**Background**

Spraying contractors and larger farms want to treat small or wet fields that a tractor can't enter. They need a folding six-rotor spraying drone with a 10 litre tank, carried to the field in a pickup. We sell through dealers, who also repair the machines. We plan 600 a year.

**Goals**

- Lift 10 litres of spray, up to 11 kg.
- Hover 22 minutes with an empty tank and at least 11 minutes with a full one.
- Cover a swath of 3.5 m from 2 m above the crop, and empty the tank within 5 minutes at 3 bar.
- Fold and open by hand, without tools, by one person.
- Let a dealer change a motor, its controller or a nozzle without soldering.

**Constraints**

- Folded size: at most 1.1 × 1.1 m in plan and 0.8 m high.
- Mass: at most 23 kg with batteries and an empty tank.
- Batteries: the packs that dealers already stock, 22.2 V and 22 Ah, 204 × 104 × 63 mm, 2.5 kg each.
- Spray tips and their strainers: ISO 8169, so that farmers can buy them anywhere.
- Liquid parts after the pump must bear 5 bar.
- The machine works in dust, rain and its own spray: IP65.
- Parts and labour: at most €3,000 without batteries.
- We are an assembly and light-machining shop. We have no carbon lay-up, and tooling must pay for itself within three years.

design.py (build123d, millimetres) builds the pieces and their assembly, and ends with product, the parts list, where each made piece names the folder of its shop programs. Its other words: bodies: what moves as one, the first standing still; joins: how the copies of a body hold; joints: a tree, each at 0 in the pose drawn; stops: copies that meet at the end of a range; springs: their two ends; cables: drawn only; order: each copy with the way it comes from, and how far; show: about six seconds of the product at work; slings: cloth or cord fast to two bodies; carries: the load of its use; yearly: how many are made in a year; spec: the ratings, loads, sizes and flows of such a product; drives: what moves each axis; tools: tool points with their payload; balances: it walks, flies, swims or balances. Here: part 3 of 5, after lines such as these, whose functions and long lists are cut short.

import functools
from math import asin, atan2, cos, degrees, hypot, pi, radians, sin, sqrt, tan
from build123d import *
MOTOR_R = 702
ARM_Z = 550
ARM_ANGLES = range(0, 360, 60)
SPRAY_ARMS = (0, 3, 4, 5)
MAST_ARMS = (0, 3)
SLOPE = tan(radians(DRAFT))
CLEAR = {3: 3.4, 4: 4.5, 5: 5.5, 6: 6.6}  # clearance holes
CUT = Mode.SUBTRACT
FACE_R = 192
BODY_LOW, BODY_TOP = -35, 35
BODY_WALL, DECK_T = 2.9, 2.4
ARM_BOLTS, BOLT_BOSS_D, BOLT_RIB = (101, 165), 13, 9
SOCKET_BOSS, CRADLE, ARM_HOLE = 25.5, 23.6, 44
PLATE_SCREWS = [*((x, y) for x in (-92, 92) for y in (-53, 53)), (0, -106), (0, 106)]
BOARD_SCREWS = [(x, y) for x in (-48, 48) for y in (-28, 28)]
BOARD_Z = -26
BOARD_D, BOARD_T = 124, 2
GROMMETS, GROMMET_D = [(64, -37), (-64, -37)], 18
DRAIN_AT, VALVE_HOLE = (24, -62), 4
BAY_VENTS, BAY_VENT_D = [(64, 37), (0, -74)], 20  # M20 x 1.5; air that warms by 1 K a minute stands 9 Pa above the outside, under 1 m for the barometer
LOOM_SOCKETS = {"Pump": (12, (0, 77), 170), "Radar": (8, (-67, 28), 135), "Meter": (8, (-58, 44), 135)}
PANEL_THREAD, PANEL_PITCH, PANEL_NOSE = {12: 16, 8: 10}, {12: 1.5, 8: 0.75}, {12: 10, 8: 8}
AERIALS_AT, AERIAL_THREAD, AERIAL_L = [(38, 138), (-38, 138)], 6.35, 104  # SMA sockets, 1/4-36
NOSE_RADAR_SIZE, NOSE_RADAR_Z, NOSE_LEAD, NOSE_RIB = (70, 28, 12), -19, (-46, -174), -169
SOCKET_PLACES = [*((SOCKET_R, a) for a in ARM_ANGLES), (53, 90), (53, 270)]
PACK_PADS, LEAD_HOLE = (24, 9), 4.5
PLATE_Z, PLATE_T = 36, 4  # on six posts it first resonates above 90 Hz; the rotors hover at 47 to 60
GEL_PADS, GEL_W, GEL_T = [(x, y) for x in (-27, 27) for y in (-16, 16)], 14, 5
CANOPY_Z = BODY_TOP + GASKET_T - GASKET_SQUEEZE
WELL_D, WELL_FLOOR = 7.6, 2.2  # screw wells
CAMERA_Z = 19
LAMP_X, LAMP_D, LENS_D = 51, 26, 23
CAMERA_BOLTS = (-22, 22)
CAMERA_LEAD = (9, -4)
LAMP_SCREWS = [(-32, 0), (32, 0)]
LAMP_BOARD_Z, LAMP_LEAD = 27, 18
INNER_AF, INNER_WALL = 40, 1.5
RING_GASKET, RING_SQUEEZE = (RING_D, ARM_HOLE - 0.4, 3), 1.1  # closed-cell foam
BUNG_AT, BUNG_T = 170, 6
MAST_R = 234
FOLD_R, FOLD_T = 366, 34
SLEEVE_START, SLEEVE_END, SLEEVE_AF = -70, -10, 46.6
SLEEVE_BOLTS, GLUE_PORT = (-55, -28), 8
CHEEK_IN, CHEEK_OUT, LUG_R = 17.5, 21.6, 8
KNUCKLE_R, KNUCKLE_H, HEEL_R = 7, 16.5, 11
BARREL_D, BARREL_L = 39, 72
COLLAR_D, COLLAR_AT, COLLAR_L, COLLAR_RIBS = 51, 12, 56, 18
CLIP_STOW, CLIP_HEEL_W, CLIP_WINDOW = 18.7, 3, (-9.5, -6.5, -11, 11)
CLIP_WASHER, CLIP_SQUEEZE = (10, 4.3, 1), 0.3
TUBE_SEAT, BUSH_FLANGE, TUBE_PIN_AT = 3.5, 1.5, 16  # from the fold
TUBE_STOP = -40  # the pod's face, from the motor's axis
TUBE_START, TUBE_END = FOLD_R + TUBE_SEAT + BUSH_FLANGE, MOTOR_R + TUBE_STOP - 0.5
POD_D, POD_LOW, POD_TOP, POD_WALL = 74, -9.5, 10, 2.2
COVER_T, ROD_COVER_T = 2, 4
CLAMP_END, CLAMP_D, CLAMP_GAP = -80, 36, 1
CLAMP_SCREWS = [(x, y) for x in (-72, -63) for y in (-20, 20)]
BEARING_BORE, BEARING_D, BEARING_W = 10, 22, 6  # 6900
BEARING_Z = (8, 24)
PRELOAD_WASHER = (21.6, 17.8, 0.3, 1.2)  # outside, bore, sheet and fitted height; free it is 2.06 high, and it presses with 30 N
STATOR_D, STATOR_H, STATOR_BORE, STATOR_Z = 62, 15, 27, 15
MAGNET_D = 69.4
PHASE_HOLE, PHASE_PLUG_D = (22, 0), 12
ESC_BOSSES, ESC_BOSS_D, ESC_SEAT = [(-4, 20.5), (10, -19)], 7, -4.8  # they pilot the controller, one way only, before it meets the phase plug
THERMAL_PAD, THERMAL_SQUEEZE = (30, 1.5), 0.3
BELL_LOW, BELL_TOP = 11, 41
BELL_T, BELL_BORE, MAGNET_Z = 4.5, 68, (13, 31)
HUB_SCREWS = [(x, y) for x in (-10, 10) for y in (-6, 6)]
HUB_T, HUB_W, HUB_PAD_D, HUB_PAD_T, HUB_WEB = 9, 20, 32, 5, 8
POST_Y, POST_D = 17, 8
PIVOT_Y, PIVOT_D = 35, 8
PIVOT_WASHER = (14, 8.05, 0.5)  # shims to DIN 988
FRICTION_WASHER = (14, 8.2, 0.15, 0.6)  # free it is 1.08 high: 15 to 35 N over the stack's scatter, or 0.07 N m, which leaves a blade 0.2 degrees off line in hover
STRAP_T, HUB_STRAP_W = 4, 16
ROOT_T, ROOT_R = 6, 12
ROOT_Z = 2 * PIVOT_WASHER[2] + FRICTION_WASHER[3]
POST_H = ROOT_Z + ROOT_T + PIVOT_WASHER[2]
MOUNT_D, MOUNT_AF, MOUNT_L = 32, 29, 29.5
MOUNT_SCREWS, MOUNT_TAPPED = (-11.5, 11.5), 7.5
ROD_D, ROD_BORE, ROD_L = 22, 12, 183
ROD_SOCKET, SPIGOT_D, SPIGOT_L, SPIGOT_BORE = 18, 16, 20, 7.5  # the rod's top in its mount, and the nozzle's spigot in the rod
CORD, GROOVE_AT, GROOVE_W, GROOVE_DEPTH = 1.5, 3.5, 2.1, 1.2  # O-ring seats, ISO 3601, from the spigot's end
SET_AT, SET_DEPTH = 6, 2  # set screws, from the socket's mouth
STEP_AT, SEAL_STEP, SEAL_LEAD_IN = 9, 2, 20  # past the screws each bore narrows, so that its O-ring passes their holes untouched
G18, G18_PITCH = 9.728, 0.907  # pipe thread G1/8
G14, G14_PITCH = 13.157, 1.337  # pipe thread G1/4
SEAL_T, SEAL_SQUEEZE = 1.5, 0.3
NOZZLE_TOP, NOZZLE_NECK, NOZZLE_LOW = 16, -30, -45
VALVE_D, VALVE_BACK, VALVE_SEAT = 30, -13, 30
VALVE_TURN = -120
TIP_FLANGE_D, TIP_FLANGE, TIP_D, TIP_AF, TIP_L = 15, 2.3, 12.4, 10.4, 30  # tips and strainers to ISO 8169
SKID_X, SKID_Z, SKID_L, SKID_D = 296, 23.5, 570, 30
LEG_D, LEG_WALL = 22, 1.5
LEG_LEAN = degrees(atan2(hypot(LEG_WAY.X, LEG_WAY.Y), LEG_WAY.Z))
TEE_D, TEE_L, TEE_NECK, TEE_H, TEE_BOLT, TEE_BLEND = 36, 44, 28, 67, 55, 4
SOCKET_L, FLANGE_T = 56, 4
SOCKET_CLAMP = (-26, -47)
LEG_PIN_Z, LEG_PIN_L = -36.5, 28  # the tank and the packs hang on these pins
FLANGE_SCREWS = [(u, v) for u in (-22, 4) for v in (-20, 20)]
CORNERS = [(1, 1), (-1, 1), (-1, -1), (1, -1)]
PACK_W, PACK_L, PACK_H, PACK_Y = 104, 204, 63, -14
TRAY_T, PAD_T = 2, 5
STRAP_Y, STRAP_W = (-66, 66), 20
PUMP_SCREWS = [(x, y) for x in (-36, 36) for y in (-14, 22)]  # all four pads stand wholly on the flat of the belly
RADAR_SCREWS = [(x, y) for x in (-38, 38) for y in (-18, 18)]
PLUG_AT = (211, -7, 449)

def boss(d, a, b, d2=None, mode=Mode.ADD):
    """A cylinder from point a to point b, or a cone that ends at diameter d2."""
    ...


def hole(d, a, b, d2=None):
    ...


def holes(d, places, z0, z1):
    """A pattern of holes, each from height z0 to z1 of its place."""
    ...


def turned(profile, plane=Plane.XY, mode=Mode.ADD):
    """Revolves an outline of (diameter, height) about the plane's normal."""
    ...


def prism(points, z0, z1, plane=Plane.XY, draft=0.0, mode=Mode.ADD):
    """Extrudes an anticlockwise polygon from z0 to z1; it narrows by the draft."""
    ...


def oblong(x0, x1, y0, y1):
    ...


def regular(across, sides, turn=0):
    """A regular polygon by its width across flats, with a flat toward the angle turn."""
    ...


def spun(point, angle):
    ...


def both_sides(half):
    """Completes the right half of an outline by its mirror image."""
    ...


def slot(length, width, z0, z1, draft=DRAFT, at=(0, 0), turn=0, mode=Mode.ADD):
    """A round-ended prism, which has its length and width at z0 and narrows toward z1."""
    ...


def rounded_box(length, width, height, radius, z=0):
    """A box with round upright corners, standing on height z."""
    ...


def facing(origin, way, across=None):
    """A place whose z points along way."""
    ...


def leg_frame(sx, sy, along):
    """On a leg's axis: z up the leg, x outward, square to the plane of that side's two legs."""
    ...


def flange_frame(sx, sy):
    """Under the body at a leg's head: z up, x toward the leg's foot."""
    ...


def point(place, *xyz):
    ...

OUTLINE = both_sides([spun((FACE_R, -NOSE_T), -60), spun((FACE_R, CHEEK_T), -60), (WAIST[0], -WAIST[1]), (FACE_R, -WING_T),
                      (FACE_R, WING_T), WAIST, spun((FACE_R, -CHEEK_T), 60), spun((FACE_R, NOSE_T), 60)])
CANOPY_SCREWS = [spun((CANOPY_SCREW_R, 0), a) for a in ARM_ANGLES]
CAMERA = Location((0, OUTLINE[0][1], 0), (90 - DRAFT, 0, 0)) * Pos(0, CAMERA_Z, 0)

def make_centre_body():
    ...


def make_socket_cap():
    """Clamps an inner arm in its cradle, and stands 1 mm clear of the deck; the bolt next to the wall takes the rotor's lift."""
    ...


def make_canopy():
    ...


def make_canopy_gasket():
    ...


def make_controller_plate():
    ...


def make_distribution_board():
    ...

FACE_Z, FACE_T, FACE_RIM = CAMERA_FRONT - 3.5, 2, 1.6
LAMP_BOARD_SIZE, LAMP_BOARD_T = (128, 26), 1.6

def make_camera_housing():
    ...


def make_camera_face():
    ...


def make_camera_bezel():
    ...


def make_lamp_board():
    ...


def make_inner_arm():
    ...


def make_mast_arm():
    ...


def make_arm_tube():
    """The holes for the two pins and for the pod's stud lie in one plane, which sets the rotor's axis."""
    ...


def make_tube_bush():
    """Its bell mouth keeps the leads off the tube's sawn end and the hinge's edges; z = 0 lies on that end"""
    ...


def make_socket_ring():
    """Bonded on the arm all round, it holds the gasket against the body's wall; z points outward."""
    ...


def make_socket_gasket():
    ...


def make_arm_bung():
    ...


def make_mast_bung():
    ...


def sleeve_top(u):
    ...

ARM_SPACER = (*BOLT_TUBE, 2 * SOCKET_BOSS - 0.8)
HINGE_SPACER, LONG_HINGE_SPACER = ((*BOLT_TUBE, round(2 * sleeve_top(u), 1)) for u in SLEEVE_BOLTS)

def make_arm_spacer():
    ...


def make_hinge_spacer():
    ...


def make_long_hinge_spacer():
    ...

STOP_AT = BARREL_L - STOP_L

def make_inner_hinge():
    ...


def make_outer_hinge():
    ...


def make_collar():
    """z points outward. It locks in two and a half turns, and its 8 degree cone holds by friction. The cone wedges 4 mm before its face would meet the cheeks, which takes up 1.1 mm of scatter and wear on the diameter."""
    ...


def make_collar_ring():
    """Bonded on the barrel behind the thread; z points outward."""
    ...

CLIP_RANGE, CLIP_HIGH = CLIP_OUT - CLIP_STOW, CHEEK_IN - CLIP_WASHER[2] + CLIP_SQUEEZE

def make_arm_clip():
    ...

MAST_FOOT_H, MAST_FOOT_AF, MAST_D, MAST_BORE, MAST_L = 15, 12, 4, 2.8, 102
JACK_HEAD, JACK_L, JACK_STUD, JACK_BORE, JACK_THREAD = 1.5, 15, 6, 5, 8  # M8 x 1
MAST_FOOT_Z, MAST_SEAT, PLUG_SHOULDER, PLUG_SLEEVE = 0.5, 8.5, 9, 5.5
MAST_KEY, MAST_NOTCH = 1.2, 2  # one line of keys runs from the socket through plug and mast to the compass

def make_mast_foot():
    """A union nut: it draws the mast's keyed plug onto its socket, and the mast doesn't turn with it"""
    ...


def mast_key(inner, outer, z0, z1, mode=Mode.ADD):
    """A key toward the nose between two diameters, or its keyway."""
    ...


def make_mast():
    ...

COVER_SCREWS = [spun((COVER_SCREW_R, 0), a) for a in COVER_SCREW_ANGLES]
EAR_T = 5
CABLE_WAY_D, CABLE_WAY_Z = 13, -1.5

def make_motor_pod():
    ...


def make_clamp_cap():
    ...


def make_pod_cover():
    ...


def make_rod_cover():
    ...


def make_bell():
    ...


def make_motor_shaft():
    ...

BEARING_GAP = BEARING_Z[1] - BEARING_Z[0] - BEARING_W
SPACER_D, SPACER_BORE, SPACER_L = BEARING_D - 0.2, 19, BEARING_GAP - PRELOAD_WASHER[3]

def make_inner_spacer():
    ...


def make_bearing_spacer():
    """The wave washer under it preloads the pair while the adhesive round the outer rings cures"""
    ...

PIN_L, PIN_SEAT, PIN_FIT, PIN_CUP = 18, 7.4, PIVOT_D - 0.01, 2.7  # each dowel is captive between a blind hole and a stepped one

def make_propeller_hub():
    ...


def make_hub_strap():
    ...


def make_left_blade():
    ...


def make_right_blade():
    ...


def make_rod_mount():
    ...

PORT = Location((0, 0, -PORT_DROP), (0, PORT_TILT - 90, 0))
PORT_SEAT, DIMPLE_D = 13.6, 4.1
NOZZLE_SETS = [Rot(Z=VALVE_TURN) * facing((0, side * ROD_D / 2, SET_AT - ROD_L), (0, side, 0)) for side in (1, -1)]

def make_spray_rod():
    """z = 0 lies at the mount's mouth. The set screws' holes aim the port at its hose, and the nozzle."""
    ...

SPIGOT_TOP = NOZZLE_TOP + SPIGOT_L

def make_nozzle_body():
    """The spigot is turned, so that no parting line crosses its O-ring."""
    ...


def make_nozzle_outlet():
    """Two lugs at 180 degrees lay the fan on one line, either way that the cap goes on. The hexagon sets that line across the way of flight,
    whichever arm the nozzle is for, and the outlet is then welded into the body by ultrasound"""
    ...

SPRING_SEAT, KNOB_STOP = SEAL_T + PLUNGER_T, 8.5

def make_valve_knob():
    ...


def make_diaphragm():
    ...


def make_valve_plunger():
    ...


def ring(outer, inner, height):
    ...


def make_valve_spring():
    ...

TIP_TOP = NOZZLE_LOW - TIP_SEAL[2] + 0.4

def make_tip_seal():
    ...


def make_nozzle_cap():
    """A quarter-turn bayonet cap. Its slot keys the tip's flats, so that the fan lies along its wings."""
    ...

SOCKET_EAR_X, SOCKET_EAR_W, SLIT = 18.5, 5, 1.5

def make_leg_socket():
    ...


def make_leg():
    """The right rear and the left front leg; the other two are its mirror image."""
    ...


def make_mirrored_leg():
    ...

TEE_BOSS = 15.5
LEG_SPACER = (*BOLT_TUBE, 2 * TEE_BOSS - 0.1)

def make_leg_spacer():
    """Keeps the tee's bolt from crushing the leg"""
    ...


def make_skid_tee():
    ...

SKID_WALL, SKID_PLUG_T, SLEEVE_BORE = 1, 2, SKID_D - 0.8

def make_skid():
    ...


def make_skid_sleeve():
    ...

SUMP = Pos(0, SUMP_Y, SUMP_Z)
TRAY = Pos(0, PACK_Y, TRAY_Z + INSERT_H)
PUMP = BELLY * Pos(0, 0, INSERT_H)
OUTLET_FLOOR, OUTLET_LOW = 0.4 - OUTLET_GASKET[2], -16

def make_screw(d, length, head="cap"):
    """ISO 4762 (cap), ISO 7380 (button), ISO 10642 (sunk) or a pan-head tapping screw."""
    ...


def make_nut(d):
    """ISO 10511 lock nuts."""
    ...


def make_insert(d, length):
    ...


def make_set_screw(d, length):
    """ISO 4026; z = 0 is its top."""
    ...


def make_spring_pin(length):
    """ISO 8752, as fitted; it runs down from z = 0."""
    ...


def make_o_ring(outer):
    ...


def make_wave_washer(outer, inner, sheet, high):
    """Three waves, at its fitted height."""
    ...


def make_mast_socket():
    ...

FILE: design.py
def make_mast_plug():
    nose, collar, top = JACK_BORE - 0.05, JACK_THREAD - 1.2, MAST_FOOT_Z + MAST_FOOT_H
    with BuildPart() as plug:
        turned([(0, 0.5), (nose - 0.6, 0.5), (nose, 0.8), (nose, JACK_STUD), (collar, JACK_STUD), (collar, PLUG_SHOULDER), (PLUG_SLEEVE, PLUG_SHOULDER), (PLUG_SLEEVE, top),
                (MAST_D + 0.1, top), (MAST_D + 0.1, MAST_SEAT), (0, MAST_SEAT)])
        mast_key(JACK_BORE - 1.6, JACK_BORE + 1, 0, JACK_STUD, CUT)
        mast_key(MAST_BORE, MAST_D + 0.5, MAST_SEAT, MAST_SEAT + MAST_NOTCH)
    return plug.part


def make_bay_vent():
    """A membrane under a slotted hood, with an O-ring in its face; z = 0 is the floor's outside."""
    with BuildPart() as vent:
        turned([(0, -8), (21, -8), (23, -7), (23, -3), (BAY_VENT_D, -3), (BAY_VENT_D, 10), (0, 10)])
        prism(regular(24, 6), -4, 0)
        hole(14, (0, 0, 10), (0, 0, -3))
        with PolarLocations(0, 6):
            prism(oblong(8, 13, -3, 3), -4.5, -6, mode=CUT)
    return vent.part


def make_panel_nut(d):
    flats, high = {20: (24, 6), 16: (19, 3), 10: (12, 2.5)}[d]
    with BuildPart() as nut:
        prism(regular(flats, 6), 0, high)
        hole(d, (0, 0, 0), (0, 0, high))
    return nut.part


PANEL_TAIL = 10


def make_panel_socket(size):
    """Fitted from behind, with an O-ring under its flange; z = 0 is the floor's inside."""
    d, nose = PANEL_THREAD[size], PANEL_NOSE[size]
    with BuildPart() as socket:
        turned([(0, PANEL_TAIL), (size, PANEL_TAIL), (size, size / 4), (1.25 * d, size / 4), (1.25 * d, 0), (d, 0), (d, -nose), (size, -nose), (size, -1), (0, -1)])
    return socket.part


ANGLED_PLUG = {12: (19, 26, 29), 8: (12.5, 19, 24)}  # its body, the drop to its bend, and its reach from there


def make_angled_plug(size):
    """z = 0 lies on the socket's face, and the lead leaves along x."""
    body, drop, reach = ANGLED_PLUG[size]
    with BuildPart() as plug:
        boss(size, (0, 0, PANEL_NOSE[size] - 3), (0, 0, 0))
        boss(1.25 * size, (0, 0, 0), (0, 0, -drop))
        turned([(0, -body / 2), (body - 3, -body / 2), (body, 1.5 - body / 2), (body, reach - 8), (body / 2, reach), (0, reach)], Plane((0, 0, -drop), z_dir=(1, 0, 0)))
    return plug.part


def make_aerial():
    """It hangs from z = 0; its socket passes up through the deck."""
    with BuildPart() as whip:
        turned([(0, 9), (AERIAL_THREAD, 9), (AERIAL_THREAD, 0), (10, 0), (10, -26), (8, -30), (6.5, 2 - AERIAL_L), (4, -AERIAL_L), (0, -AERIAL_L)])
    return whip.part


def make_aerial_nut():
    with BuildPart() as nut:
        prism(regular(8, 6), 0, 2)
        hole(AERIAL_THREAD, (0, 0, 0), (0, 0, 2))
    return nut.part


LOOM_D = 9


def make_cable_tie():
    """Round a leg and, toward -y, the loom."""
    reach = (LEG_D + LOOM_D) / 2
    with BuildPart() as tie:
        with BuildSketch():
            for grow, mode in ((1.2, Mode.ADD), (0, CUT)):
                slant = degrees(asin((LEG_D - LOOM_D) / 2 / reach))
                (x0, y0), (x1, y1) = (spun((d / 2 + grow, 0), -slant) for d in (LEG_D, LOOM_D))
                with BuildSketch(mode=Mode.PRIVATE) as loop:
                    Circle(LEG_D / 2 + grow)
                    with Locations((0, -reach)):
                        Circle(LOOM_D / 2 + grow)
                    Polygon(*both_sides([(x1, y1 - reach), (x0, y0)]), align=None)
                add(loop.sketch, mode=mode)
        extrude(amount=1.8, both=True)
        prism(oblong(-3.2, 3.2, -reach - LOOM_D / 2 - 4.6, -reach - LOOM_D / 2 - 0.2), -3.1, 3.1)
    return tie.part


def make_pivot_pin():
    with BuildPart() as dowel:
        turned([(0, 0), (PIVOT_D - 0.6, 0), (PIVOT_D, 1.2), (PIVOT_D, PIN_L - 0.4), (PIVOT_D - 0.8, PIN_L), (0, PIN_L)])
    return dowel.part


def make_breather(panel):
    """An umbrella valve; z = 0 is the panel's outside."""
    with BuildPart() as valve:
        turned([(2.6, 1.2), (8, 1.2), (12, 0), (VALVE_HOLE + 0.2, 0), (VALVE_HOLE + 0.2, -panel), (5.4, -panel), (3.4, -panel - 3), (2.6, -panel - 3)])
    return valve.part


def make_stator():
    """24 slots; the coils stand out above and below the stack."""
    with BuildPart() as stator:
        turned([(STATOR_BORE + 0.05, 0), (STATOR_D, 0), (STATOR_D, STATOR_H), (STATOR_BORE + 0.05, STATOR_H)])
        with PolarLocations(24, 24):
            prism(oblong(-5, 5, -2.2, 2.2), -3, STATOR_H + 3)
    return stator.part


def make_magnet_ring():
    """28 magnets in a steel ring."""
    with BuildPart() as rotor:
        turned([(STATOR_D + 4.4, MAGNET_Z[0]), (MAGNET_D, MAGNET_Z[0]), (MAGNET_D, MAGNET_Z[1]), (STATOR_D + 4.4, MAGNET_Z[1])])
        with PolarLocations(STATOR_D / 2, 28):
            prism(oblong(0.5, 2.4, -3, 3), STATOR_Z, STATOR_Z + STATOR_H)
    return rotor.part


ESC_D, ESC_LOW, ESC_TOP = 52, POD_LOW + THERMAL_PAD[1] - THERMAL_SQUEEZE, 1.7
ESC_EAR, PHASE_MOUTH, INPUT_MOUTH, PLUG_DEPTH = 1.6, 3.2, -31, 5
DRIVE_PLUG, DRIVE_NOSE_D = (-16, 6), 11  # from the pod's face


def plug_nose(d, mouth, length, play=0.0):
    """A plug's keyed nose, which points along z into a socket; with play it is that socket, with its lead-in."""
    end = PLUG_DEPTH + 3 * play
    with BuildPart(mode=Mode.PRIVATE) as nose:
        turned([(0, end - length), (d + play, end - length), (d + play, end - 0.5), (d + play - (0 if play else 1), end), (0, end)])
        prism(oblong(d / 2 - 1 + play / 2, d, -d, d), end - length, end, mode=CUT)
        if play:
            boss(d + 1.2, (0, 0, 0), (0, 0, 0.8), d - 2)
    return mouth * nose.part


PHASE_SOCKET, INPUT_SOCKET = facing((*PHASE_HOLE, PHASE_MOUTH), (0, 0, -1), (-1, 0, 0)), facing((INPUT_MOUTH, 0, CABLE_WAY_Z), (1, 0, 0), (0, 0, 1))


def make_speed_controller():
    """Screwed to the pod, not to its cover. It has a keyed socket for each plug, and no loose lead."""
    with BuildPart() as controller:
        turned([(0, ESC_LOW), (ESC_D, ESC_LOW), (ESC_D, ESC_TOP - 1), (ESC_D - 2, ESC_TOP), (0, ESC_TOP)])
        boss(PHASE_PLUG_D + 4, (*PHASE_HOLE, ESC_LOW), (*PHASE_HOLE, PHASE_MOUTH))
        prism(oblong(INPUT_MOUTH, INPUT_MOUTH + 12, -8, 8), ESC_LOW, CABLE_WAY_Z + 7)
        add([plug_nose(PHASE_PLUG_D, PHASE_SOCKET, PLUG_DEPTH + 1, 0.1), plug_nose(DRIVE_NOSE_D, INPUT_SOCKET, PLUG_DEPTH + 1, 0.1)], mode=CUT)
        for at in ESC_BOSSES:
            turned([(0, ESC_LOW), (6.4, ESC_LOW), (6.4, ESC_SEAT - ESC_EAR), (CLEAR[3], ESC_SEAT - ESC_EAR), (CLEAR[3], ESC_SEAT), (ESC_BOSS_D + 0.1, ESC_SEAT),
                    (ESC_BOSS_D + 0.45, ESC_TOP - 0.5), (ESC_BOSS_D + 1.5, ESC_TOP), (0, ESC_TOP)], Plane((*at, 0)), CUT)
    return controller.part


def make_thermal_pad():
    with BuildPart() as pad:
        prism(regular(THERMAL_PAD[0], 4), 0, THERMAL_PAD[1])
    return pad.part


def make_phase_plug():
    """It seals the pod's deck. The flat of its flange lies against the bearing tube."""
    cups = POD_TOP - 4
    with BuildPart() as plug:
        turned([(0, cups - 1), (PHASE_PLUG_D, cups - 1), (PHASE_PLUG_D, POD_TOP), (15, POD_TOP), (15, POD_TOP + 0.8), (9.5, POD_TOP + 0.8), (9.5, cups), (0, cups)], Plane((*PHASE_HOLE, 0)))
        prism(oblong(0, PHASE_HOLE[0] - PHASE_PLUG_D / 2 - 0.3, -10, 10), cups, STATOR_Z, mode=CUT)
        add(plug_nose(PHASE_PLUG_D, PHASE_SOCKET, cups - 1 - PHASE_MOUTH + PLUG_DEPTH))
    return plug.part


def make_drive_plug():
    """It ends the arm's loom and passes every bore of the arm. It seals in the pod's wall, and enters the controller while the pod is open."""
    back, front = DRIVE_PLUG
    with BuildPart() as plug:
        turned([(0, back), (12, back), (14.6, back + 3), (14.6, -0.1), (CABLE_WAY_D + 0.4, -0.1), (CABLE_WAY_D + 0.4, front - 1), (CABLE_WAY_D - 1, front), (0, front)],
               Plane((TUBE_STOP, 0, CABLE_WAY_Z), z_dir=(1, 0, 0)))
        add(plug_nose(DRIVE_NOSE_D, INPUT_SOCKET, INPUT_MOUTH + PLUG_DEPTH - TUBE_STOP - front))
    return plug.part


SENSOR_FOOT, SENSOR_H = 3, 10


def make_current_sensor():
    """It stands astride the plus lead's solder joint"""
    with BuildPart() as sensor:
        rounded_box(14, 24, SENSOR_H, 2)
        prism(oblong(-8, 8, -9.5, 9.5), 0, SENSOR_FOOT, mode=CUT)
        holes(8, [(0, 0)], 0, SENSOR_H)
    return sensor.part


def make_module(length, width, height, sockets=True):
    """A cased board with a row of sockets in each end."""
    with BuildPart() as module:
        rounded_box(length, width, height, 3)
        chamfer(module.faces().sort_by(Axis.Z)[-1].edges(), 0.8)
        for side in (1, -1) if sockets else ():
            prism(oblong(side * length / 2 - 2, side * length / 2 + 2, -0.35 * width, 0.35 * width), 3, height - 4, mode=CUT)
    return module.part


def make_gel_pad():
    with BuildPart() as pad:
        prism(regular(GEL_W, 4), 0, GEL_T)
    return pad.part


def make_power_plug(wide, thick, length):
    """A mated XT pair, with its keyed corners and its lead cover toward +z."""
    x, y = wide / 2, thick / 2
    with BuildPart() as plug:
        prism([(-x, -y), (x - 2.5, -y), (x, 2.5 - y), (x, y - 2.5), (x - 2.5, y), (-x, y)], 0, 0.72 * length)
        prism(oblong(1.5 - x, x - 2, 0.4 - y, y - 0.4), 0.72 * length, length)
    return plug.part


# The leads that pass each grommet: x, y and diameter
PACK_LEADS = [(0, 3.3, 6), (0, -3.3, 6)]
NOSE_LEADS = [(0, 0, 3)]
HEAD_LEADS = [(-1.1, 0, 2.5), (1.4, 0.9, 1.4), (1.4, -0.9, 1.4)]


def make_grommet(d, panel, leads):
    """A blind grommet; its skin is pierced for the leads, and grips them."""
    with BuildPart() as grommet:
        turned([(0, -1.5), (d + 4, -1.5), (d + 4, 0), (d, 0), (d, panel), (d + 3, panel), (d + 1, panel + 1.5), (d - 2, panel + 1.5), (d - 2, 0), (0, 0)])
        for x, y, lead in leads:
            hole(lead, (x, y, -2), (x, y, 1))
    return grommet.part


def make_lens(d, depth):
    """A lamp's collimator or the camera, behind its front glass at z = 0."""
    with BuildPart() as lens:
        turned([(0, 1.6), (0.35 * d, 1.6), (0.4 * d, 1.2), (d - 2, 1.2), (d, 0.4), (d, -4), (0.55 * d, -depth), (0, -depth)])
    return lens.part


def make_antenna():
    with BuildPart() as puck:
        turned([(MAST_D + 0.1, -13), (6, -13), (17, -3), (40, -3), (42, 0), (68, 0), (75, 4), (75, 11), (68, 14.5), (42, 17), (41, 16.2), (38, 16.2), (37, 17.2), (0, 17.8), (0, 2), (MAST_D + 0.1, 2)])
        mast_key(MAST_BORE, MAST_D + 0.5, 2, 2 - MAST_NOTCH)
        with PolarLocations(34, 2):
            prism(oblong(-4, 6, -4, 4), 12, 18, mode=CUT)
    return puck.part


def make_pack():
    with BuildPart() as pack:
        Box(PACK_W, PACK_L, PACK_H, align=(Align.CENTER, Align.CENTER, Align.MIN))
        fillet(pack.edges(), 7)
    return pack.part


def make_pack_strap():
    """Round both packs and under their plate."""
    high = TRAY_T + PAD_T + PACK_H
    with BuildPart() as strap:
        with BuildSketch(Plane.XZ):
            for grow, mode in ((1.2, Mode.ADD), (0, CUT)):
                with BuildSketch(mode=Mode.PRIVATE) as loop:
                    Polygon(*oblong(-PACK_W - grow, PACK_W + grow, -grow, high + grow), align=None)
                    fillet(loop.vertices().group_by(Axis.Y)[-1], 7 + grow)
                add(loop.sketch, mode=mode)
        extrude(amount=STRAP_W / 2, both=True)
    return strap.part


PUMP_AXIS, PUMP_PORT_X, PUMP_PORT_Y, PUMP_PORT_D, FOOT_T = 29, 56, 36, 19, 2


def make_pump():
    """On its own bracket; y runs toward the head, z away from the tank."""
    with BuildPart() as pump:
        rounded_box(86, 58, FOOT_T, 5)
        prism(oblong(-20, 20, -26, 26), FOOT_T, 12)
        boss(52, (0, -52, PUMP_AXIS), (0, 12, PUMP_AXIS))
        with BuildSketch(Plane.XZ.offset(-12)):
            with Locations((0, PUMP_AXIS)):
                RectangleRounded(56, 52, 9)
        extrude(amount=-38)
        boss(36, (0, 50, PUMP_AXIS), (0, 58, PUMP_AXIS), 30)
        boss(16, (0, PUMP_PORT_Y, PUMP_AXIS), (0, PUMP_PORT_Y, PUMP_AXIS + 34))  # the bypass valve
        for side in (1, -1):
            boss(PUMP_PORT_D, (side * 26, PUMP_PORT_Y, PUMP_AXIS), (side * PUMP_PORT_X, PUMP_PORT_Y, PUMP_AXIS))
            hole(12, (side * (PUMP_PORT_X - HOSE_DEPTH), PUMP_PORT_Y, PUMP_AXIS), (side * PUMP_PORT_X, PUMP_PORT_Y, PUMP_AXIS))
        hole(8, (-40, PUMP_PORT_Y, PUMP_AXIS), (40, PUMP_PORT_Y, PUMP_AXIS))
        turned([(0, -52), (8.1, -52), (8.1, -40), (29, -40), (29, 0), (8.1, 0), (8.1, 13), (26, 13), (26, 25), (0, 25)], Plane((0, 0, PUMP_AXIS), z_dir=(0, 1, 0)), CUT)
        holes(CLEAR[4], PUMP_SCREWS, 0, FOOT_T)
    return pump.part


def make_pump_rotor():
    with BuildPart() as rotor:
        turned([(0, -51), (8, -51), (8, -39.9), (28, -39.9), (28, -0.1), (8, -0.1), (8, 24), (0, 24)], Plane((0, 0, PUMP_AXIS), z_dir=(0, 1, 0)))
        boss(20, (2, 15, PUMP_AXIS), (2, 23, PUMP_AXIS))
    return rotor.part


def make_radar():
    with BuildPart() as radar:
        rounded_box(88, 62, FOOT_T, 7)
        rounded_box(64, 58, 14, 5, FOOT_T)
        chamfer(radar.faces().sort_by(Axis.Z)[-1].edges(), 2)
        holes(CLEAR[4], RADAR_SCREWS, 0, FOOT_T)
    return radar.part


COLLET_T, HOSE_DEPTH = 2.5, 20


def push_in(tube, way, length, start=(0, 0, 0)):
    """One branch of a push-in fitting, with its release collet."""
    turned([(0, 0), (tube + 4.5, 0), (tube + 4.5, 0.35 * length), (tube + 6.5, 0.45 * length), (tube + 6.5, length), (tube + 2.5, length), (tube + 2.5, length + 1),
            (tube + 6, length + 1), (tube + 6, length + COLLET_T), (0, length + COLLET_T)], Plane(start, z_dir=way))


def push_in_bore(tube, way, length, passage, start=(0, 0, 0)):
    turned([(0, -1), (passage, -1), (passage, length - HOSE_DEPTH), (tube, length - HOSE_DEPTH), (tube, length + COLLET_T), (0, length + COLLET_T)], Plane(start, z_dir=way), CUT)


FITTING_L, FITTING_THREAD, ELBOW_DROP, BRANCH_L, METER_L = 29, 7.5, 21, 29, 33
EYE_AT, EYE_D, EYE_T = 11.5, 7, 7  # the two mounting eyes of a push-in tee


def make_rod_fitting():
    with BuildPart() as fitting:
        turned([(6, -FITTING_THREAD), (G18, -FITTING_THREAD), (G18, 0), (14.5, 0), (14.5, 9), (12.5, 10), (12.5, 13), (14.5, 14), (14.5, FITTING_L),
                (10.5, FITTING_L), (10.5, FITTING_L + 1), (14, FITTING_L + 1), (14, FITTING_L + COLLET_T), (8, FITTING_L + COLLET_T), (8, FITTING_L - HOSE_DEPTH), (6, FITTING_L - HOSE_DEPTH)])
    return fitting.part


def make_outlet_elbow():
    with BuildPart() as elbow:
        boss(G14, (0, 0, 8), (0, 0, 0))
        prism(regular(17, 6), 0, -6)
        boss(16, (0, 0, -6), (0, 0, -ELBOW_DROP))
        with Locations((0, 0, -ELBOW_DROP)):
            Sphere(8.5)
        push_in(12, (0, 1, 0), BRANCH_L, (0, 0, -ELBOW_DROP))
        push_in_bore(12, (0, 1, 0), BRANCH_L, 10, (0, 0, -ELBOW_DROP))
        hole(9, (0, 0, 8), (0, 0, -ELBOW_DROP))
    return elbow.part


def make_tee(branches):
    """A push-in tee; each branch is (tube, direction)."""
    with BuildPart() as tee:
        boss(max(branches)[0] + 5, (-9, 0, 0), (9, 0, 0))
        lugs = [(x, EYE_AT * branches[-1][1][1]) for x in (-EYE_AT, EYE_AT)]
        for x, y in lugs:
            slot(14, EYE_D, -EYE_T / 2, EYE_T / 2, 0, (0.78 * x, 0.78 * y), 45 if x * y > 0 else -45)
        holes(3.2, lugs, -4, 4)
        for tube, way in branches:
            push_in(tube, way, BRANCH_L)
        for tube, way in branches:
            push_in_bore(tube, way, BRANCH_L, tube - (2 if way[0] else 3))
    return tee.part


HOSE_BORE, HOSE_BEND = {12: 8, 8: 5}, {12: 35, 8: 20}


def make_hose(tube, start, bends, end):
    """Pushed home in a fitting at each end."""
    first, last = ([point(mouth, 0, 0, z) for z in (-HOSE_DEPTH, run)] for mouth, run in (start, end))
    with BuildPart() as hose:
        with BuildLine() as path:
            FilletPolyline(*first, *bends, *last[::-1], radius=HOSE_BEND[tube])
        with BuildSketch(Plane(start[0]).offset(-HOSE_DEPTH)):
            Circle(tube / 2)
            Circle(HOSE_BORE[tube] / 2, mode=CUT)
        sweep(path=path.wire())
    return hose.part


HOSE_CLIP_W, HOSE_CLIP_TABS, HOSE_CLIP_BORE, HOSE_CLIP_D, HOSE_CLIP_REACH = 9, 0.8, 10, 13, 18
HOSE_CLIP_EYE = (0, HOSE_CLIP_REACH, -HOSE_CLIP_D / 2)


def make_hose_clip():
    """A plastic-coated P-clip, in which the hose slides along x as the arm folds; its two tabs lie under z = 0"""
    _, y, z = HOSE_CLIP_EYE
    ends = [(side * HOSE_CLIP_W / 2, y, z) for side in (-1, 1)]
    with BuildPart() as clip:
        boss(HOSE_CLIP_W, (0, 0, 0), (0, 0, -HOSE_CLIP_TABS))
        prism(oblong(-HOSE_CLIP_W / 2, HOSE_CLIP_W / 2, 0, y), -HOSE_CLIP_TABS, 0)
        boss(HOSE_CLIP_D, *ends)
        hole(HOSE_CLIP_BORE, *ends)
        holes(WASHER_M4[1], [(0, 0)], 0, -HOSE_CLIP_TABS)
    return clip.part


HANGER_W, HANGER_T = 2.5, 1


def make_hanger_tie():
    """Through the main tee's eye at the origin and round the pump's outlet, it keeps the hoses under the tank above the skids"""
    _, y, z = Vector(point(PUMP, 0, PUMP_PORT_Y, PUMP_AXIS)) - HANGER.position
    port, r = Vector(y, z), PUMP_PORT_D / 2
    eye = [Vector(HANGER_T, EYE_T / 2), Vector(HANGER_T, -EYE_T / 2), Vector(EYE_D / 2, -EYE_T / 2)]
    rear, front = (port + (corner - port).normalized().rotate(Axis.Z, side * (90 - degrees(asin(r / (corner - port).length)))) * r for corner, side in ((eye[-1], 1), (eye[0], -1)))
    with BuildPart() as tie:
        with BuildSketch(Plane.YZ):
            with BuildSketch(mode=Mode.PRIVATE) as loop:
                Polygon(*eye, rear, front, align=None)
                with Locations(port):
                    Circle(r)
            offset(loop.sketch, HANGER_T)
            add(loop.sketch, mode=CUT)
        extrude(amount=HANGER_W / 2, both=True)
        prism(oblong(y + r + 0.2, y + r + 4, z - 2.3, z + 2.3), -2.3, 2.3, Plane.YZ)
    return tie.part


def make_flow_meter():
    with BuildPart() as meter:
        boss(36, (0, 0, -11), (0, 0, 13))
        for side in (1, -1):
            push_in(12, (side, 0, 0), METER_L)
        for side in (1, -1):
            push_in_bore(12, (side, 0, 0), METER_L, 10)
    return meter.part


def make_strainer(flange, d, depth):
    """A mesh basket that reaches toward -z from its flange."""
    with BuildPart() as strainer:
        turned([(d - 1.6, 1), (flange, 1), (flange, 0), (d, 0), (0.9 * d, -depth), (0, -depth), (0, 0.8 - depth), (0.9 * d - 1.6, 0.8 - depth)])
        with PolarLocations(0, 3):
            prism(oblong(-d, d, -0.14 * d, 0.14 * d), -4, 4 - depth, mode=CUT)
    return strainer.part


def make_sump_strainer():
    with BuildPart() as strainer:
        turned([(10, -5), (G14, -5), (G14, 0), (24, 0), (22, 34), (0, 34), (0, 33), (20, 33), (22, 1), (10, 1)])
        with PolarLocations(0, 3):
            prism(oblong(-20, 20, -3, 3), 4, 30, mode=CUT)
    return strainer.part


def make_spray_tip():
    """Its fan lies along x, as its flats do."""
    with BuildPart() as tip:
        turned([(7, 0), (TIP_FLANGE_D, 0), (TIP_FLANGE_D, -TIP_FLANGE), (TIP_D, -TIP_FLANGE), (TIP_D, -TIP_L), (1, -TIP_L), (1, 4 - TIP_L), (7, 7 - TIP_L)])
        with PolarLocations(0, 2):
            prism(oblong(-8, 8, TIP_AF / 2, 8), -TIP_L, -TIP_FLANGE, mode=CUT)
        prism([(-1, -TIP_L - 0.1), (1, -TIP_L - 0.1), (0, 3 - TIP_L)], -8, 8, Plane.YZ, mode=CUT)
    return tip.part


def make_skid_plug():
    with BuildPart() as plug:
        turned([(0, SKID_PLUG_T), (SKID_D - 0.2, SKID_PLUG_T), (SKID_D - 0.2, 0), (SKID_D - 2 * SKID_WALL + 0.6, 0), (SKID_D - 2 * SKID_WALL + 0.6, -12), (SKID_D - 4, -14), (SKID_D - 6, -14), (SKID_D - 6, 0), (0, 0)])
    return plug.part


# Places -----------------------------------------------------------------------------------------------------------------

def each(places, *inner):
    """Every inner place at every one of the places."""
    return [place * spot for place in places for spot in inner]


def up(x, y, z):
    return Pos(x, y, z)


def down(x, y, z):
    return Location((x, y, z), (180, 0, 0))


def copies(piece, places):
    return [place * piece for place in places]


BODY = Pos(0, 0, ARM_Z)
ARMS = [BODY * Rot(Z=angle) for angle in ARM_ANGLES]
OUTWARD = Rot(Y=90)
FOLDS = each(ARMS, Pos(FOLD_R, 0, 0))
MOTORS = each(ARMS, Pos(MOTOR_R, 0, 0))
HUBS = each(MOTORS, Pos(0, 0, BELL_TOP))
PIVOTS = each(HUBS, Pos(0, PIVOT_Y, HUB_T), Location((0, -PIVOT_Y, HUB_T), (0, 0, 180)))
BLADES = each(PIVOTS, Pos(0, 0, ROOT_Z + ROOT_T / 2))
CLIPS = each(FOLDS, Location((0, -FOLD_T, 0), (0, 0, CLIP_STOW)))
LEFT_ARMS, RIGHT_ARMS = (0, 2, 4), (1, 3, 5)  # neighbours turn opposite ways, so their blades are of opposite hands
MASTS = [ARMS[k] * Location((MAST_R, 0, INNER_AF / 2 + JACK_HEAD), (0, 0, -ARM_ANGLES[k])) for k in MAST_ARMS]  # both keys point to the nose, so that the masts may change sides
MOUNTS = [MOTORS[k] * Pos(0, 0, POD_LOW - ROD_COVER_T) for k in SPRAY_ARMS]
COVERS = [motor * Pos(0, 0, POD_LOW - (ROD_COVER_T if k in SPRAY_ARMS else COVER_T)) for k, motor in enumerate(MOTORS)]
RODS = each(MOUNTS, Pos(0, 0, -MOUNT_L))
PORTS = each(RODS, PORT * Pos(0, 0, PORT_SEAT))
NOZZLES = each(RODS, Location((0, 0, -ROD_L - NOZZLE_TOP), (0, 0, VALVE_TURN)))
VALVES = each(NOZZLES, Pos(VALVE_SEAT, 0, 0) * OUTWARD)
# Each outlet lays its cap's wings, and the fan, across the way of flight
OUTLETS = [nozzle * Rot(Z=-(ARM_ANGLES[k] + VALVE_TURN) % 180) for nozzle, k in zip(NOZZLES, SPRAY_ARMS)]
WELL_FLOOR_Z = BODY_LOW + DECK_T
PANEL_SOCKETS = {name: BODY * Location((*at, WELL_FLOOR_Z), (0, 0, turn)) for name, (_, at, turn) in LOOM_SOCKETS.items()}
PANEL_PLUGS = {name: PANEL_SOCKETS[name] * Pos(0, 0, -PANEL_NOSE[size]) for name, (size, *_) in LOOM_SOCKETS.items()}
HEAD = BODY * CAMERA
PLATE = BODY * Pos(0, 0, PLATE_Z + PLATE_T)
BOARD = BODY * Pos(0, 0, BOARD_Z + BOARD_T)
NOSE_RADAR = BODY * facing((0, OUTLINE[0][1] + BODY_WALL + SLOPE * (1 + NOSE_RADAR_Z), NOSE_RADAR_Z), (0, 1, -SLOPE), (1, 0, 0))  # it looks ahead through the nylon wall
LEGS = [leg_frame(*corner, 0) for corner in CORNERS]
LOOM_LEG, LOOM_TIES = 1, (364, 270)  # the loom runs down behind the left rear leg, clear of the packs' way out
TEES = [leg * Rot(Z=0 if sx * sy > 0 else 180) for leg, (sx, sy) in zip(LEGS, CORNERS)]
FLANGES = [flange_frame(*corner) for corner in CORNERS]
SOCKETS = each(FLANGES, Rot(Y=-LEG_LEAN))
SKID_ENDS = [facing((sx * SKID_X, sy * SKID_L / 2, SKID_Z), (0, sy, 0)) for sx, sy in CORNERS]
ELBOW = SUMP * Pos(0, 0, OUTLET_LOW)
PACK_Z = TRAY_T + PAD_T
PACKS = [TRAY * Pos(side * PACK_W / 2, 0, PACK_Z) for side in (1, -1)]
PLUG_L = 38
PLUGS = [Location((side * PLUG_AT[0], PLUG_AT[1], PLUG_AT[2] - PLUG_L), (0, 0, side * 60)) for side in (1, -1)]
POWER_SOCKETS = [BOARD * Rot(Z=a) * Location((r, 0, 0), (0, 0, 90)) for r, a in SOCKET_PLACES]
# name, place on the plate, size
MODULES = {"Flight controller": (Pos(0, 0, GEL_T), (72, 48, 18)), "Power module": (Pos(0, 50), (54, 40, 14)), "Receiver": (Pos(84, 0), (46, 70, 20)),
           "Bus hub": (Pos(-84, 0), (44, 60, 14))}
X, Y, BACK = (1, 0, 0), (0, 1, 0), (-1, 0, 0)
MAIN_TEE = Pos(30, 40, 76)
HANGER = MAIN_TEE * Pos(EYE_AT, EYE_AT, 0)
RIGHT_TEE, LEFT_TEE = (Location((side * 206, 15, 144), (0, 90 - side * 115, 0)) for side in (1, -1))
METER = Location((-75, 0, 164), (0, 0, 150)) * Rot(Y=-3)
MAIN_BRANCHES, RIGHT_BRANCHES, LEFT_BRANCHES = [(8, X), (12, BACK), (12, Y)], *([(8, X), (8, BACK), (feed, (0, -1, 0))] for feed in (8, 12))
MAIN_MOUTHS, RIGHT_MOUTHS, LEFT_MOUTHS = ([tee * facing(Vector(way) * BRANCH_L, way) for _, way in branches]
                                          for tee, branches in ((MAIN_TEE, MAIN_BRANCHES), (RIGHT_TEE, RIGHT_BRANCHES), (LEFT_TEE, LEFT_BRANCHES)))
ELBOW_MOUTH, ROD_MOUTHS = ELBOW * facing((0, BRANCH_L, -ELBOW_DROP), Y), each(PORTS, Pos(0, 0, FITTING_L))
PUMP_OUT, PUMP_IN = (PUMP * facing((side * PUMP_PORT_X, PUMP_PORT_Y, PUMP_AXIS), (side, 0, 0)) for side in (1, -1))
METER_OUT, METER_IN = (METER * facing((side * METER_L, 0, 0), (side, 0, 0)) for side in (1, -1))
# tube, the fitting that it leaves and the straight run from it, its bends, and the straight run into the next fitting
HOSES = {"Suction hose": (12, (ELBOW_MOUTH, 38), [], (METER_IN, 28)),
         "Inlet hose": (12, (METER_OUT, 46), [], (PUMP_IN, 50)),
         "Delivery hose": (12, (PUMP_OUT, 66), [(146, 100, 126), (94, 112, 78)], (MAIN_MOUTHS[2], 40)),
         "Left feed hose": (12, (MAIN_MOUTHS[1], 18), [(-84, 32, 100), (-112, -52, 86), (-146, -62, 92)], (LEFT_MOUTHS[2], 40)),
         "Right feed hose": (8, (MAIN_MOUTHS[0], 14), [(172, -16, 70), (240, -60, 118)], (RIGHT_MOUTHS[2], 24))}


CHEEK_TOP = CHEEK_OUT + SLOPE * (SLEEVE_END + 1)
SEALING_WASHER, WASHER_M4, WASHER_M3 = (12, 4.1, 1.5), (9, 4.3, 0.8), (7, 3.2, 0.5)
# Each arm's hose hangs in a clip under the hinge's inner sleeve bolt, on the fold bolt's side
HOSE_CLIP_AT = SLEEVE_BOLTS[0]
HOSE_CLIP = Pos(HOSE_CLIP_AT, 0, -sleeve_top(HOSE_CLIP_AT + 3) - WASHER_M4[2])
SLEEVE_NUTS = [fold * down(u, 0, -sleeve_top(u + 3) - WASHER_M4[2] - HOSE_CLIP_TABS * (k in SPRAY_ARMS and u == HOSE_CLIP_AT)) for k, fold in enumerate(FOLDS) for u in SLEEVE_BOLTS]
TEE_ENDS = [leg * facing((0, side * sx * TEE_BOSS, TEE_BOLT), (0, side * sx, 0)) for leg, (sx, sy) in zip(LEGS, CORNERS) for side in (-1, 1)]
EAR_FACES = each(SOCKETS, *(facing((SOCKET_EAR_X, side * SOCKET_EAR_W, z), (0, side, 0), X) for side in (-1, 1) for z in SOCKET_CLAMP))

if __name__ == "__main__":
    assembly = Compound(children=[
        BODY * make_centre_body(),  # Centre body-1
        *copies(make_insert(3, 6), each([BODY], *(up(*at, CANOPY_Z) for at in CANOPY_SCREWS), *(up(*at, PLATE_Z) for at in PLATE_SCREWS), *(up(*at, BOARD_Z) for at in BOARD_SCREWS))),  # Insert M3
        *copies(make_insert(4, 8), each(FLANGES, *(down(*uv, 0) for uv in FLANGE_SCREWS))),  # Insert M4
        *copies(make_grommet(GROMMET_D, DECK_T, PACK_LEADS), [BODY * up(*at, BODY_LOW) for at in GROMMETS]),  # Pack grommet
        PANEL_SOCKETS["Pump"] * make_panel_socket(12),  # Pump socket-1
        PANEL_SOCKETS["Radar"] * make_panel_socket(8),  # Radar socket-1
        PANEL_SOCKETS["Meter"] * make_panel_socket(8),  # Meter socket-1
        PANEL_SOCKETS["Pump"] * down(0, 0, -DECK_T) * make_panel_nut(PANEL_THREAD[12]),  # Pump socket nut-1
        *copies(make_panel_nut(PANEL_THREAD[8]), each([PANEL_SOCKETS["Radar"], PANEL_SOCKETS["Meter"]], down(0, 0, -DECK_T))),  # Sensor socket nut
        PANEL_PLUGS["Pump"] * make_angled_plug(12),  # Pump plug-1
        PANEL_PLUGS["Radar"] * make_angled_plug(8),  # Radar plug-1
        PANEL_PLUGS["Meter"] * make_angled_plug(8),  # Meter plug-1
        *copies(make_bay_vent(), [BODY * up(*at, BODY_LOW) for at in BAY_VENTS]),  # Bay vent
        *copies(make_panel_nut(BAY_VENT_D), [BODY * Location((*at, WELL_FLOOR_Z), (0, 0, 30)) for at in BAY_VENTS]),  # Vent nut
        HEAD * down(*CAMERA_LEAD, 2.4) * make_grommet(8, 5, HEAD_LEADS),  # Camera grommet-1
        BODY * up(*NOSE_LEAD, -DECK_T / 2) * make_grommet(8, DECK_T, NOSE_LEADS),  # Radar grommet-1
        NOSE_RADAR * make_module(*NOSE_RADAR_SIZE, sockets=False),  # Front radar-1
        BODY * down(*DRAIN_AT, BODY_LOW) * make_breather(DECK_T),  # Drain valve-1
        *copies(make_aerial(), [BODY * up(*at, -DECK_T / 2) for at in AERIALS_AT]),  # Aerial
        *copies(make_aerial_nut(), [BODY * up(*at, DECK_T / 2) for at in AERIALS_AT]),  # Aerial nut
        BODY * up(0, 0, BOARD_Z) * make_distribution_board(),  # Distribution board-1
        BOARD * up(PACK_PADS[0], 0, 0) * make_current_sensor(),  # Current sensor-1
        *copies(make_power_plug(16, 8, 22), POWER_SOCKETS),  # Power socket
        *copies(make_screw(3, 8, "button"), [BOARD * up(*at, 0) for at in BOARD_SCREWS]),  # Board screw

        *copies(make_screw(3, 10, "button"), [PLATE * up(*at, 0) for at in PLATE_SCREWS]),  # Plate screw
        *copies(make_gel_pad(), [PLATE * up(*at, 0) for at in GEL_PADS]),  # Gel pad
        BODY * up(0, 0, PLATE_Z) * make_controller_plate(),  # Controller plate-1
        PLATE * MODULES["Flight controller"][0] * make_module(*MODULES["Flight controller"][1]),  # Flight controller-1
        PLATE * MODULES["Power module"][0] * make_module(*MODULES["Power module"][1]),  # Power module-1
        PLATE * MODULES["Receiver"][0] * make_module(*MODULES["Receiver"][1]),  # Receiver-1
        PLATE * MODULES["Bus hub"][0] * make_module(*MODULES["Bus hub"][1]),  # Bus hub-1
        BODY * up(0, 0, BODY_TOP) * make_canopy_gasket(),  # Canopy gasket-1
        BODY * up(0, 0, CANOPY_Z) * make_canopy(),  # Canopy-1
        *copies(ring(7, 3.2, 0.5), [BODY * up(*at, CANOPY_Z + WELL_FLOOR) for at in CANOPY_SCREWS]),  # Canopy washer
        *copies(make_screw(3, 8, "button"), [BODY * up(*at, CANOPY_Z + WELL_FLOOR + 0.5) for at in CANOPY_SCREWS]),  # Canopy screw
        HEAD * make_camera_housing(),  # Camera housing-1
        *copies(make_screw(3, 10), [HEAD * up(x, 0, 2.4) for x in CAMERA_BOLTS]),  # Camera bolt
        *copies(make_nut(3), [HEAD * down(x, 0, 2 * SLOPE * (CAMERA_Z - 3) - BODY_WALL) for x in CAMERA_BOLTS]),  # Camera nut
        HEAD * up(0, 0, LAMP_BOARD_Z) * make_lamp_board(),  # Lamp board-1
        *copies(make_screw(2.9, 9.5, "pan"), [HEAD * up(*at, LAMP_BOARD_Z + LAMP_BOARD_T) for at in LAMP_SCREWS]),  # Lamp board screw
        HEAD * up(0, 0, FACE_Z) * make_camera_face(),  # Camera face-1
        HEAD * up(0, 0, FACE_Z + FACE_T) * make_camera_bezel(),  # Camera bezel-1
        *copies(make_lens(LAMP_D, 14), [HEAD * up(x, 0, FACE_Z + FACE_T) for x in (-LAMP_X, LAMP_X)]),  # Lamp lens
        HEAD * up(0, 0, FACE_Z + FACE_T) * make_lens(LENS_D, 15),  # Camera-1
        *copies(make_mast_arm(), [ARMS[k] for k in MAST_ARMS]),  # Mast arm
        *copies(make_inner_arm(), [arm for k, arm in enumerate(ARMS) if k not in MAST_ARMS]),  # Inner arm
        *copies(make_socket_cap(), ARMS),  # Socket cap
        *copies(make_socket_gasket(), each(ARMS, Pos(FACE_R - RING_SQUEEZE, 0, 0) * OUTWARD)),  # Socket gasket
        *copies(make_socket_ring(), each(ARMS, Pos(FACE_R - RING_SQUEEZE + RING_GASKET[2], 0, 0) * OUTWARD)),  # Socket ring
        *copies(make_mast_bung(), [ARMS[k] * up(BUNG_AT, 0, 0) for k in MAST_ARMS]),  # Mast bung
        *copies(make_arm_bung(), [arm * up(BUNG_AT, 0, 0) for k, arm in enumerate(ARMS) if k not in MAST_ARMS]),  # Arm bung
        *copies(make_arm_spacer(), each(ARMS, *(up(r, 0, -ARM_SPACER[2] / 2) for r in ARM_BOLTS))),  # Arm spacer
        *copies(ring(*SEALING_WASHER), each(ARMS, *(face(r, 0, side * SOCKET_BOSS) for r in ARM_BOLTS for face, side in ((up, 1), (down, -1))))),  # Arm washer
        *copies(make_screw(4, 60), each(ARMS, *(up(r, 0, SOCKET_BOSS + SEALING_WASHER[2]) for r in ARM_BOLTS))),  # Arm bolt
        *copies(make_nut(4), each(ARMS, *(down(r, 0, -SOCKET_BOSS - SEALING_WASHER[2]) for r in ARM_BOLTS))),  # Arm nut
        *copies(make_inner_hinge(), FOLDS),  # Inner hinge
        *copies(make_hinge_spacer(), each(FOLDS, up(SLEEVE_BOLTS[0], 0, -HINGE_SPACER[2] / 2))),  # Hinge spacer
        *copies(make_long_hinge_spacer(), each(FOLDS, up(SLEEVE_BOLTS[1], 0, -LONG_HINGE_SPACER[2] / 2))),  # Long hinge spacer
        *copies(ring(*WASHER_M4), each(FOLDS, *(face(u, 0, side * sleeve_top(u + 3)) for u in SLEEVE_BOLTS for face, side in ((up, 1), (down, -1))))),  # Sleeve washer
        *copies(make_screw(4, 55), each(FOLDS, *(up(u, 0, sleeve_top(u + 3) + WASHER_M4[2]) for u in SLEEVE_BOLTS))),  # Sleeve bolt
        *copies(make_hose_clip(), [FOLDS[k] * HOSE_CLIP for k in SPRAY_ARMS]),  # Hose clip
        *copies(make_nut(4), SLEEVE_NUTS),  # Sleeve nut
        *copies(make_outer_hinge(), FOLDS),  # Outer hinge
        *copies(ring(10, 5.3, 1), each(FOLDS, up(0, FOLD_T, KNUCKLE_H), down(0, FOLD_T, -KNUCKLE_H))),  # Fold washer
        *copies(make_screw(5, 50), each(FOLDS, up(0, FOLD_T, CHEEK_TOP))),  # Fold bolt
        *copies(make_nut(5), each(FOLDS, down(0, FOLD_T, -CHEEK_TOP))),  # Fold nut
        *copies(make_collar(), each(FOLDS, Pos(COLLAR_AT, 0, 0) * OUTWARD)),  # Collar
        *copies(make_collar_ring(), each(FOLDS, Pos(STOP_AT, 0, 0) * OUTWARD)),  # Collar ring
        *copies(make_arm_clip(), CLIPS),  # Arm clip
        *copies(ring(*CLIP_WASHER), each(FOLDS, up(0, -FOLD_T, CLIP_HIGH), down(0, -FOLD_T, -CLIP_HIGH))),  # Clip washer
        *copies(make_screw(4, 50), each(FOLDS, up(0, -FOLD_T, CHEEK_TOP))),  # Clip bolt
        *copies(make_nut(4), each(FOLDS, down(0, -FOLD_T, -CHEEK_TOP))),  # Clip nut
        *copies(make_arm_tube(), ARMS),  # Arm tube
        *copies(make_tube_bush(), each(ARMS, Pos(TUBE_START, 0, 0) * OUTWARD)),  # Tube bush
        *copies(make_spring_pin(8), each(FOLDS, up(TUBE_PIN_AT, 0, BARREL_D / 2 - 0.2), down(TUBE_PIN_AT, 0, 0.2 - BARREL_D / 2))),  # Tube pin
        *copies(make_mast_foot(), each(MASTS, up(0, 0, MAST_FOOT_Z))),  # Mast foot
        *copies(make_mast_socket(), MASTS),  # Mast socket
        *copies(make_mast_plug(), MASTS),  # Mast plug
        *copies(make_mast(), each(MASTS, up(0, 0, MAST_SEAT))),  # Mast
        *copies(make_antenna(), each(MASTS, up(0, 0, MAST_SEAT + MAST_L - 2))),  # Antenna
        *copies(make_motor_pod(), MOTORS),  # Motor pod
        *copies(make_drive_plug(), MOTORS),  # Drive plug
        *copies(make_phase_plug(), MOTORS),  # Phase plug
        *copies(make_clamp_cap(), MOTORS),  # Clamp cap
        *copies(make_screw(3, 12), each(MOTORS, *(up(*at, CLAMP_GAP / 2 + EAR_T) for at in CLAMP_SCREWS))),  # Clamp screw
        *copies(ring(BEARING_D, 14.2, BEARING_W), each(MOTORS, *(up(0, 0, z) for z in BEARING_Z))),  # Bearing outer ring
        *copies(ring(13.8, BEARING_BORE, BEARING_W), each(MOTORS, *(up(0, 0, z) for z in BEARING_Z))),  # Bearing inner ring
        *copies(make_inner_spacer(), each(MOTORS, up(0, 0, BEARING_Z[1] - BEARING_GAP))),  # Inner spacer
        *copies(make_bearing_spacer(), each(MOTORS, up(0, 0, BEARING_Z[1] - SPACER_L))),  # Bearing spacer
        *copies(make_wave_washer(*PRELOAD_WASHER), each(MOTORS, up(0, 0, BEARING_Z[1] - BEARING_GAP))),  # Preload washer
        *copies(make_stator(), each(MOTORS, up(0, 0, STATOR_Z))),  # Stator
        *copies(make_magnet_ring(), MOTORS),  # Magnet ring
        *copies(make_bell(), MOTORS),  # Bell
        *copies(make_motor_shaft(), MOTORS),  # Motor shaft
        *copies(ring(12, 4.3, 1), each(MOTORS, down(0, 0, BEARING_Z[0]))),  # Shaft washer
        *copies(make_screw(4, 10, "button"), each(MOTORS, down(0, 0, BEARING_Z[0] - 1))),  # Shaft screw
        *copies(make_speed_controller(), MOTORS),  # Speed controller
        *copies(make_screw(3, 8, "button"), each(MOTORS, *(down(*at, ESC_SEAT - ESC_EAR) for at in ESC_BOSSES))),  # Controller screw
        *copies(make_thermal_pad(), each(MOTORS, down(0, 0, ESC_LOW))),  # Thermal pad
        *copies(make_rod_cover(), MOUNTS),  # Rod cover
        *copies(make_pod_cover(), [cover for k, cover in enumerate(COVERS) if k not in SPRAY_ARMS]),  # Pod cover
        *copies(make_screw(3, 10, "button"), each(COVERS, *(down(*at, 0) for at in COVER_SCREWS))),  # Cover screw
        *copies(make_propeller_hub(), HUBS),  # Propeller hub
        *copies(make_screw(3, 12), each(HUBS, *(up(*at, HUB_PAD_T) for at in HUB_SCREWS))),  # Hub screw
        *copies(make_pivot_pin(), each(PIVOTS, up(0, 0, -PIN_SEAT))),  # Blade pin
        *copies(ring(*PIVOT_WASHER), each(PIVOTS, *(up(0, 0, z) for z in (0, ROOT_Z - PIVOT_WASHER[2], ROOT_Z + ROOT_T)))),  # Blade washer
        *copies(make_left_blade(), [BLADES[2 * k + n] for k in LEFT_ARMS for n in (0, 1)]),  # Left blade
        *copies(make_right_blade(), [BLADES[2 * k + n] for k in RIGHT_ARMS for n in (0, 1)]),  # Right blade
        *copies(make_wave_washer(*FRICTION_WASHER), each(PIVOTS, up(0, 0, PIVOT_WASHER[2]))),  # Friction washer
        *copies(make_hub_strap(), each(HUBS, up(0, 0, HUB_T + POST_H))),  # Hub strap
        *copies(make_screw(4, 14), each(HUBS, *(up(0, y, HUB_T + POST_H + STRAP_T) for y in (POST_Y, -POST_Y)))),  # Strap screw
        *copies(make_rod_mount(), MOUNTS),  # Rod mount
        *copies(make_screw(3, 10, "sunk"), each(MOUNTS, *(up(0, y, ROD_COVER_T) for y in MOUNT_SCREWS))),  # Mount screw
        *copies(make_spray_rod(), RODS),  # Spray rod
        *copies(make_o_ring(ROD_D - SEAL_STEP), each(RODS, up(0, 0, ROD_SOCKET - GROOVE_AT))),  # Rod O-ring
        *copies(make_set_screw(4, 6), each(RODS, facing((0, ROD_D / 2 - SET_DEPTH + 6, SET_AT), Y))),  # Rod set screw
        *copies(make_rod_fitting(), PORTS),  # Rod fitting
        *copies(make_nozzle_body(), NOZZLES),  # Nozzle body
        *copies(make_nozzle_outlet(), OUTLETS),  # Nozzle outlet
        *copies(make_o_ring(SPIGOT_D - SEAL_STEP), each(NOZZLES, up(0, 0, SPIGOT_TOP - GROOVE_AT))),  # Nozzle O-ring
        *copies(make_screw(3, 5, "button"), each(RODS, *NOZZLE_SETS)),  # Nozzle set screw
        *copies(make_diaphragm(), VALVES),  # Diaphragm
        *copies(make_valve_plunger(), each(VALVES, up(0, 0, SEAL_T))),  # Valve plunger
        *copies(make_valve_spring(), each(VALVES, up(0, 0, SPRING_SEAT))),  # Valve spring
        *copies(make_valve_knob(), VALVES),  # Valve knob
        *copies(make_strainer(TIP_FLANGE_D, TIP_D, 22), each(NOZZLES, down(0, 0, NOZZLE_LOW + 1))),  # Tip strainer
        *copies(make_tip_seal(), each(NOZZLES, up(0, 0, TIP_TOP))),  # Tip seal
        *copies(make_spray_tip(), each(OUTLETS, up(0, 0, TIP_TOP))),  # Spray tip
        *copies(make_nozzle_cap(), OUTLETS),  # Nozzle cap
        *copies(make_leg_socket(), SOCKETS),  # Leg socket
        *copies(make_screw(4, 12), each(FLANGES, *(down(*uv, -FLANGE_T) for uv in FLANGE_SCREWS))),  # Flange screw
        *copies(ring(*WASHER_M3), EAR_FACES),  # Socket washer
        *copies(make_screw(3, 16), each([face for n, face in enumerate(EAR_FACES) if n % 4 < 2], up(0, 0, WASHER_M3[2]))),  # Socket bolt
        *copies(make_nut(3), each([face for n, face in enumerate(EAR_FACES) if n % 4 > 1], up(0, 0, WASHER_M3[2]))),  # Socket nut
        *copies(make_spring_pin(LEG_PIN_L), each(SOCKETS, facing((0, LEG_PIN_L / 2, LEG_PIN_Z), Y, X))),  # Leg pin
        *copies(make_leg(), LEGS[::2]),  # Leg
        *copies(make_mirrored_leg(), LEGS[1::2]),  # Mirrored leg
        *copies(make_cable_tie(), [LEGS[LOOM_LEG] * up(0, 0, z) for z in LOOM_TIES]),  # Cable tie
        *copies(make_leg_spacer(), each(LEGS, facing((0, -LEG_SPACER[2] / 2, TEE_BOLT), Y))),  # Leg spacer
        *copies(make_skid_tee(), TEES),  # Skid tee
        *copies(ring(*WASHER_M4), TEE_ENDS),  # Tee washer
        *copies(make_screw(4, 40, "button"), each(TEE_ENDS[::2], up(0, 0, WASHER_M4[2]))),  # Tee bolt
        *copies(make_nut(4), each(TEE_ENDS[1::2], up(0, 0, WASHER_M4[2]))),  # Tee nut
        *copies(make_skid(), each(SKID_ENDS[:2], down(0, 0, -SKID_PLUG_T))),  # Skid
        *copies(make_skid_sleeve(), each(SKID_ENDS, down(0, 0, 0))),  # Skid sleeve
        *copies(make_skid_plug(), each(SKID_ENDS, up(0, 0, -SKID_PLUG_T))),  # Skid plug
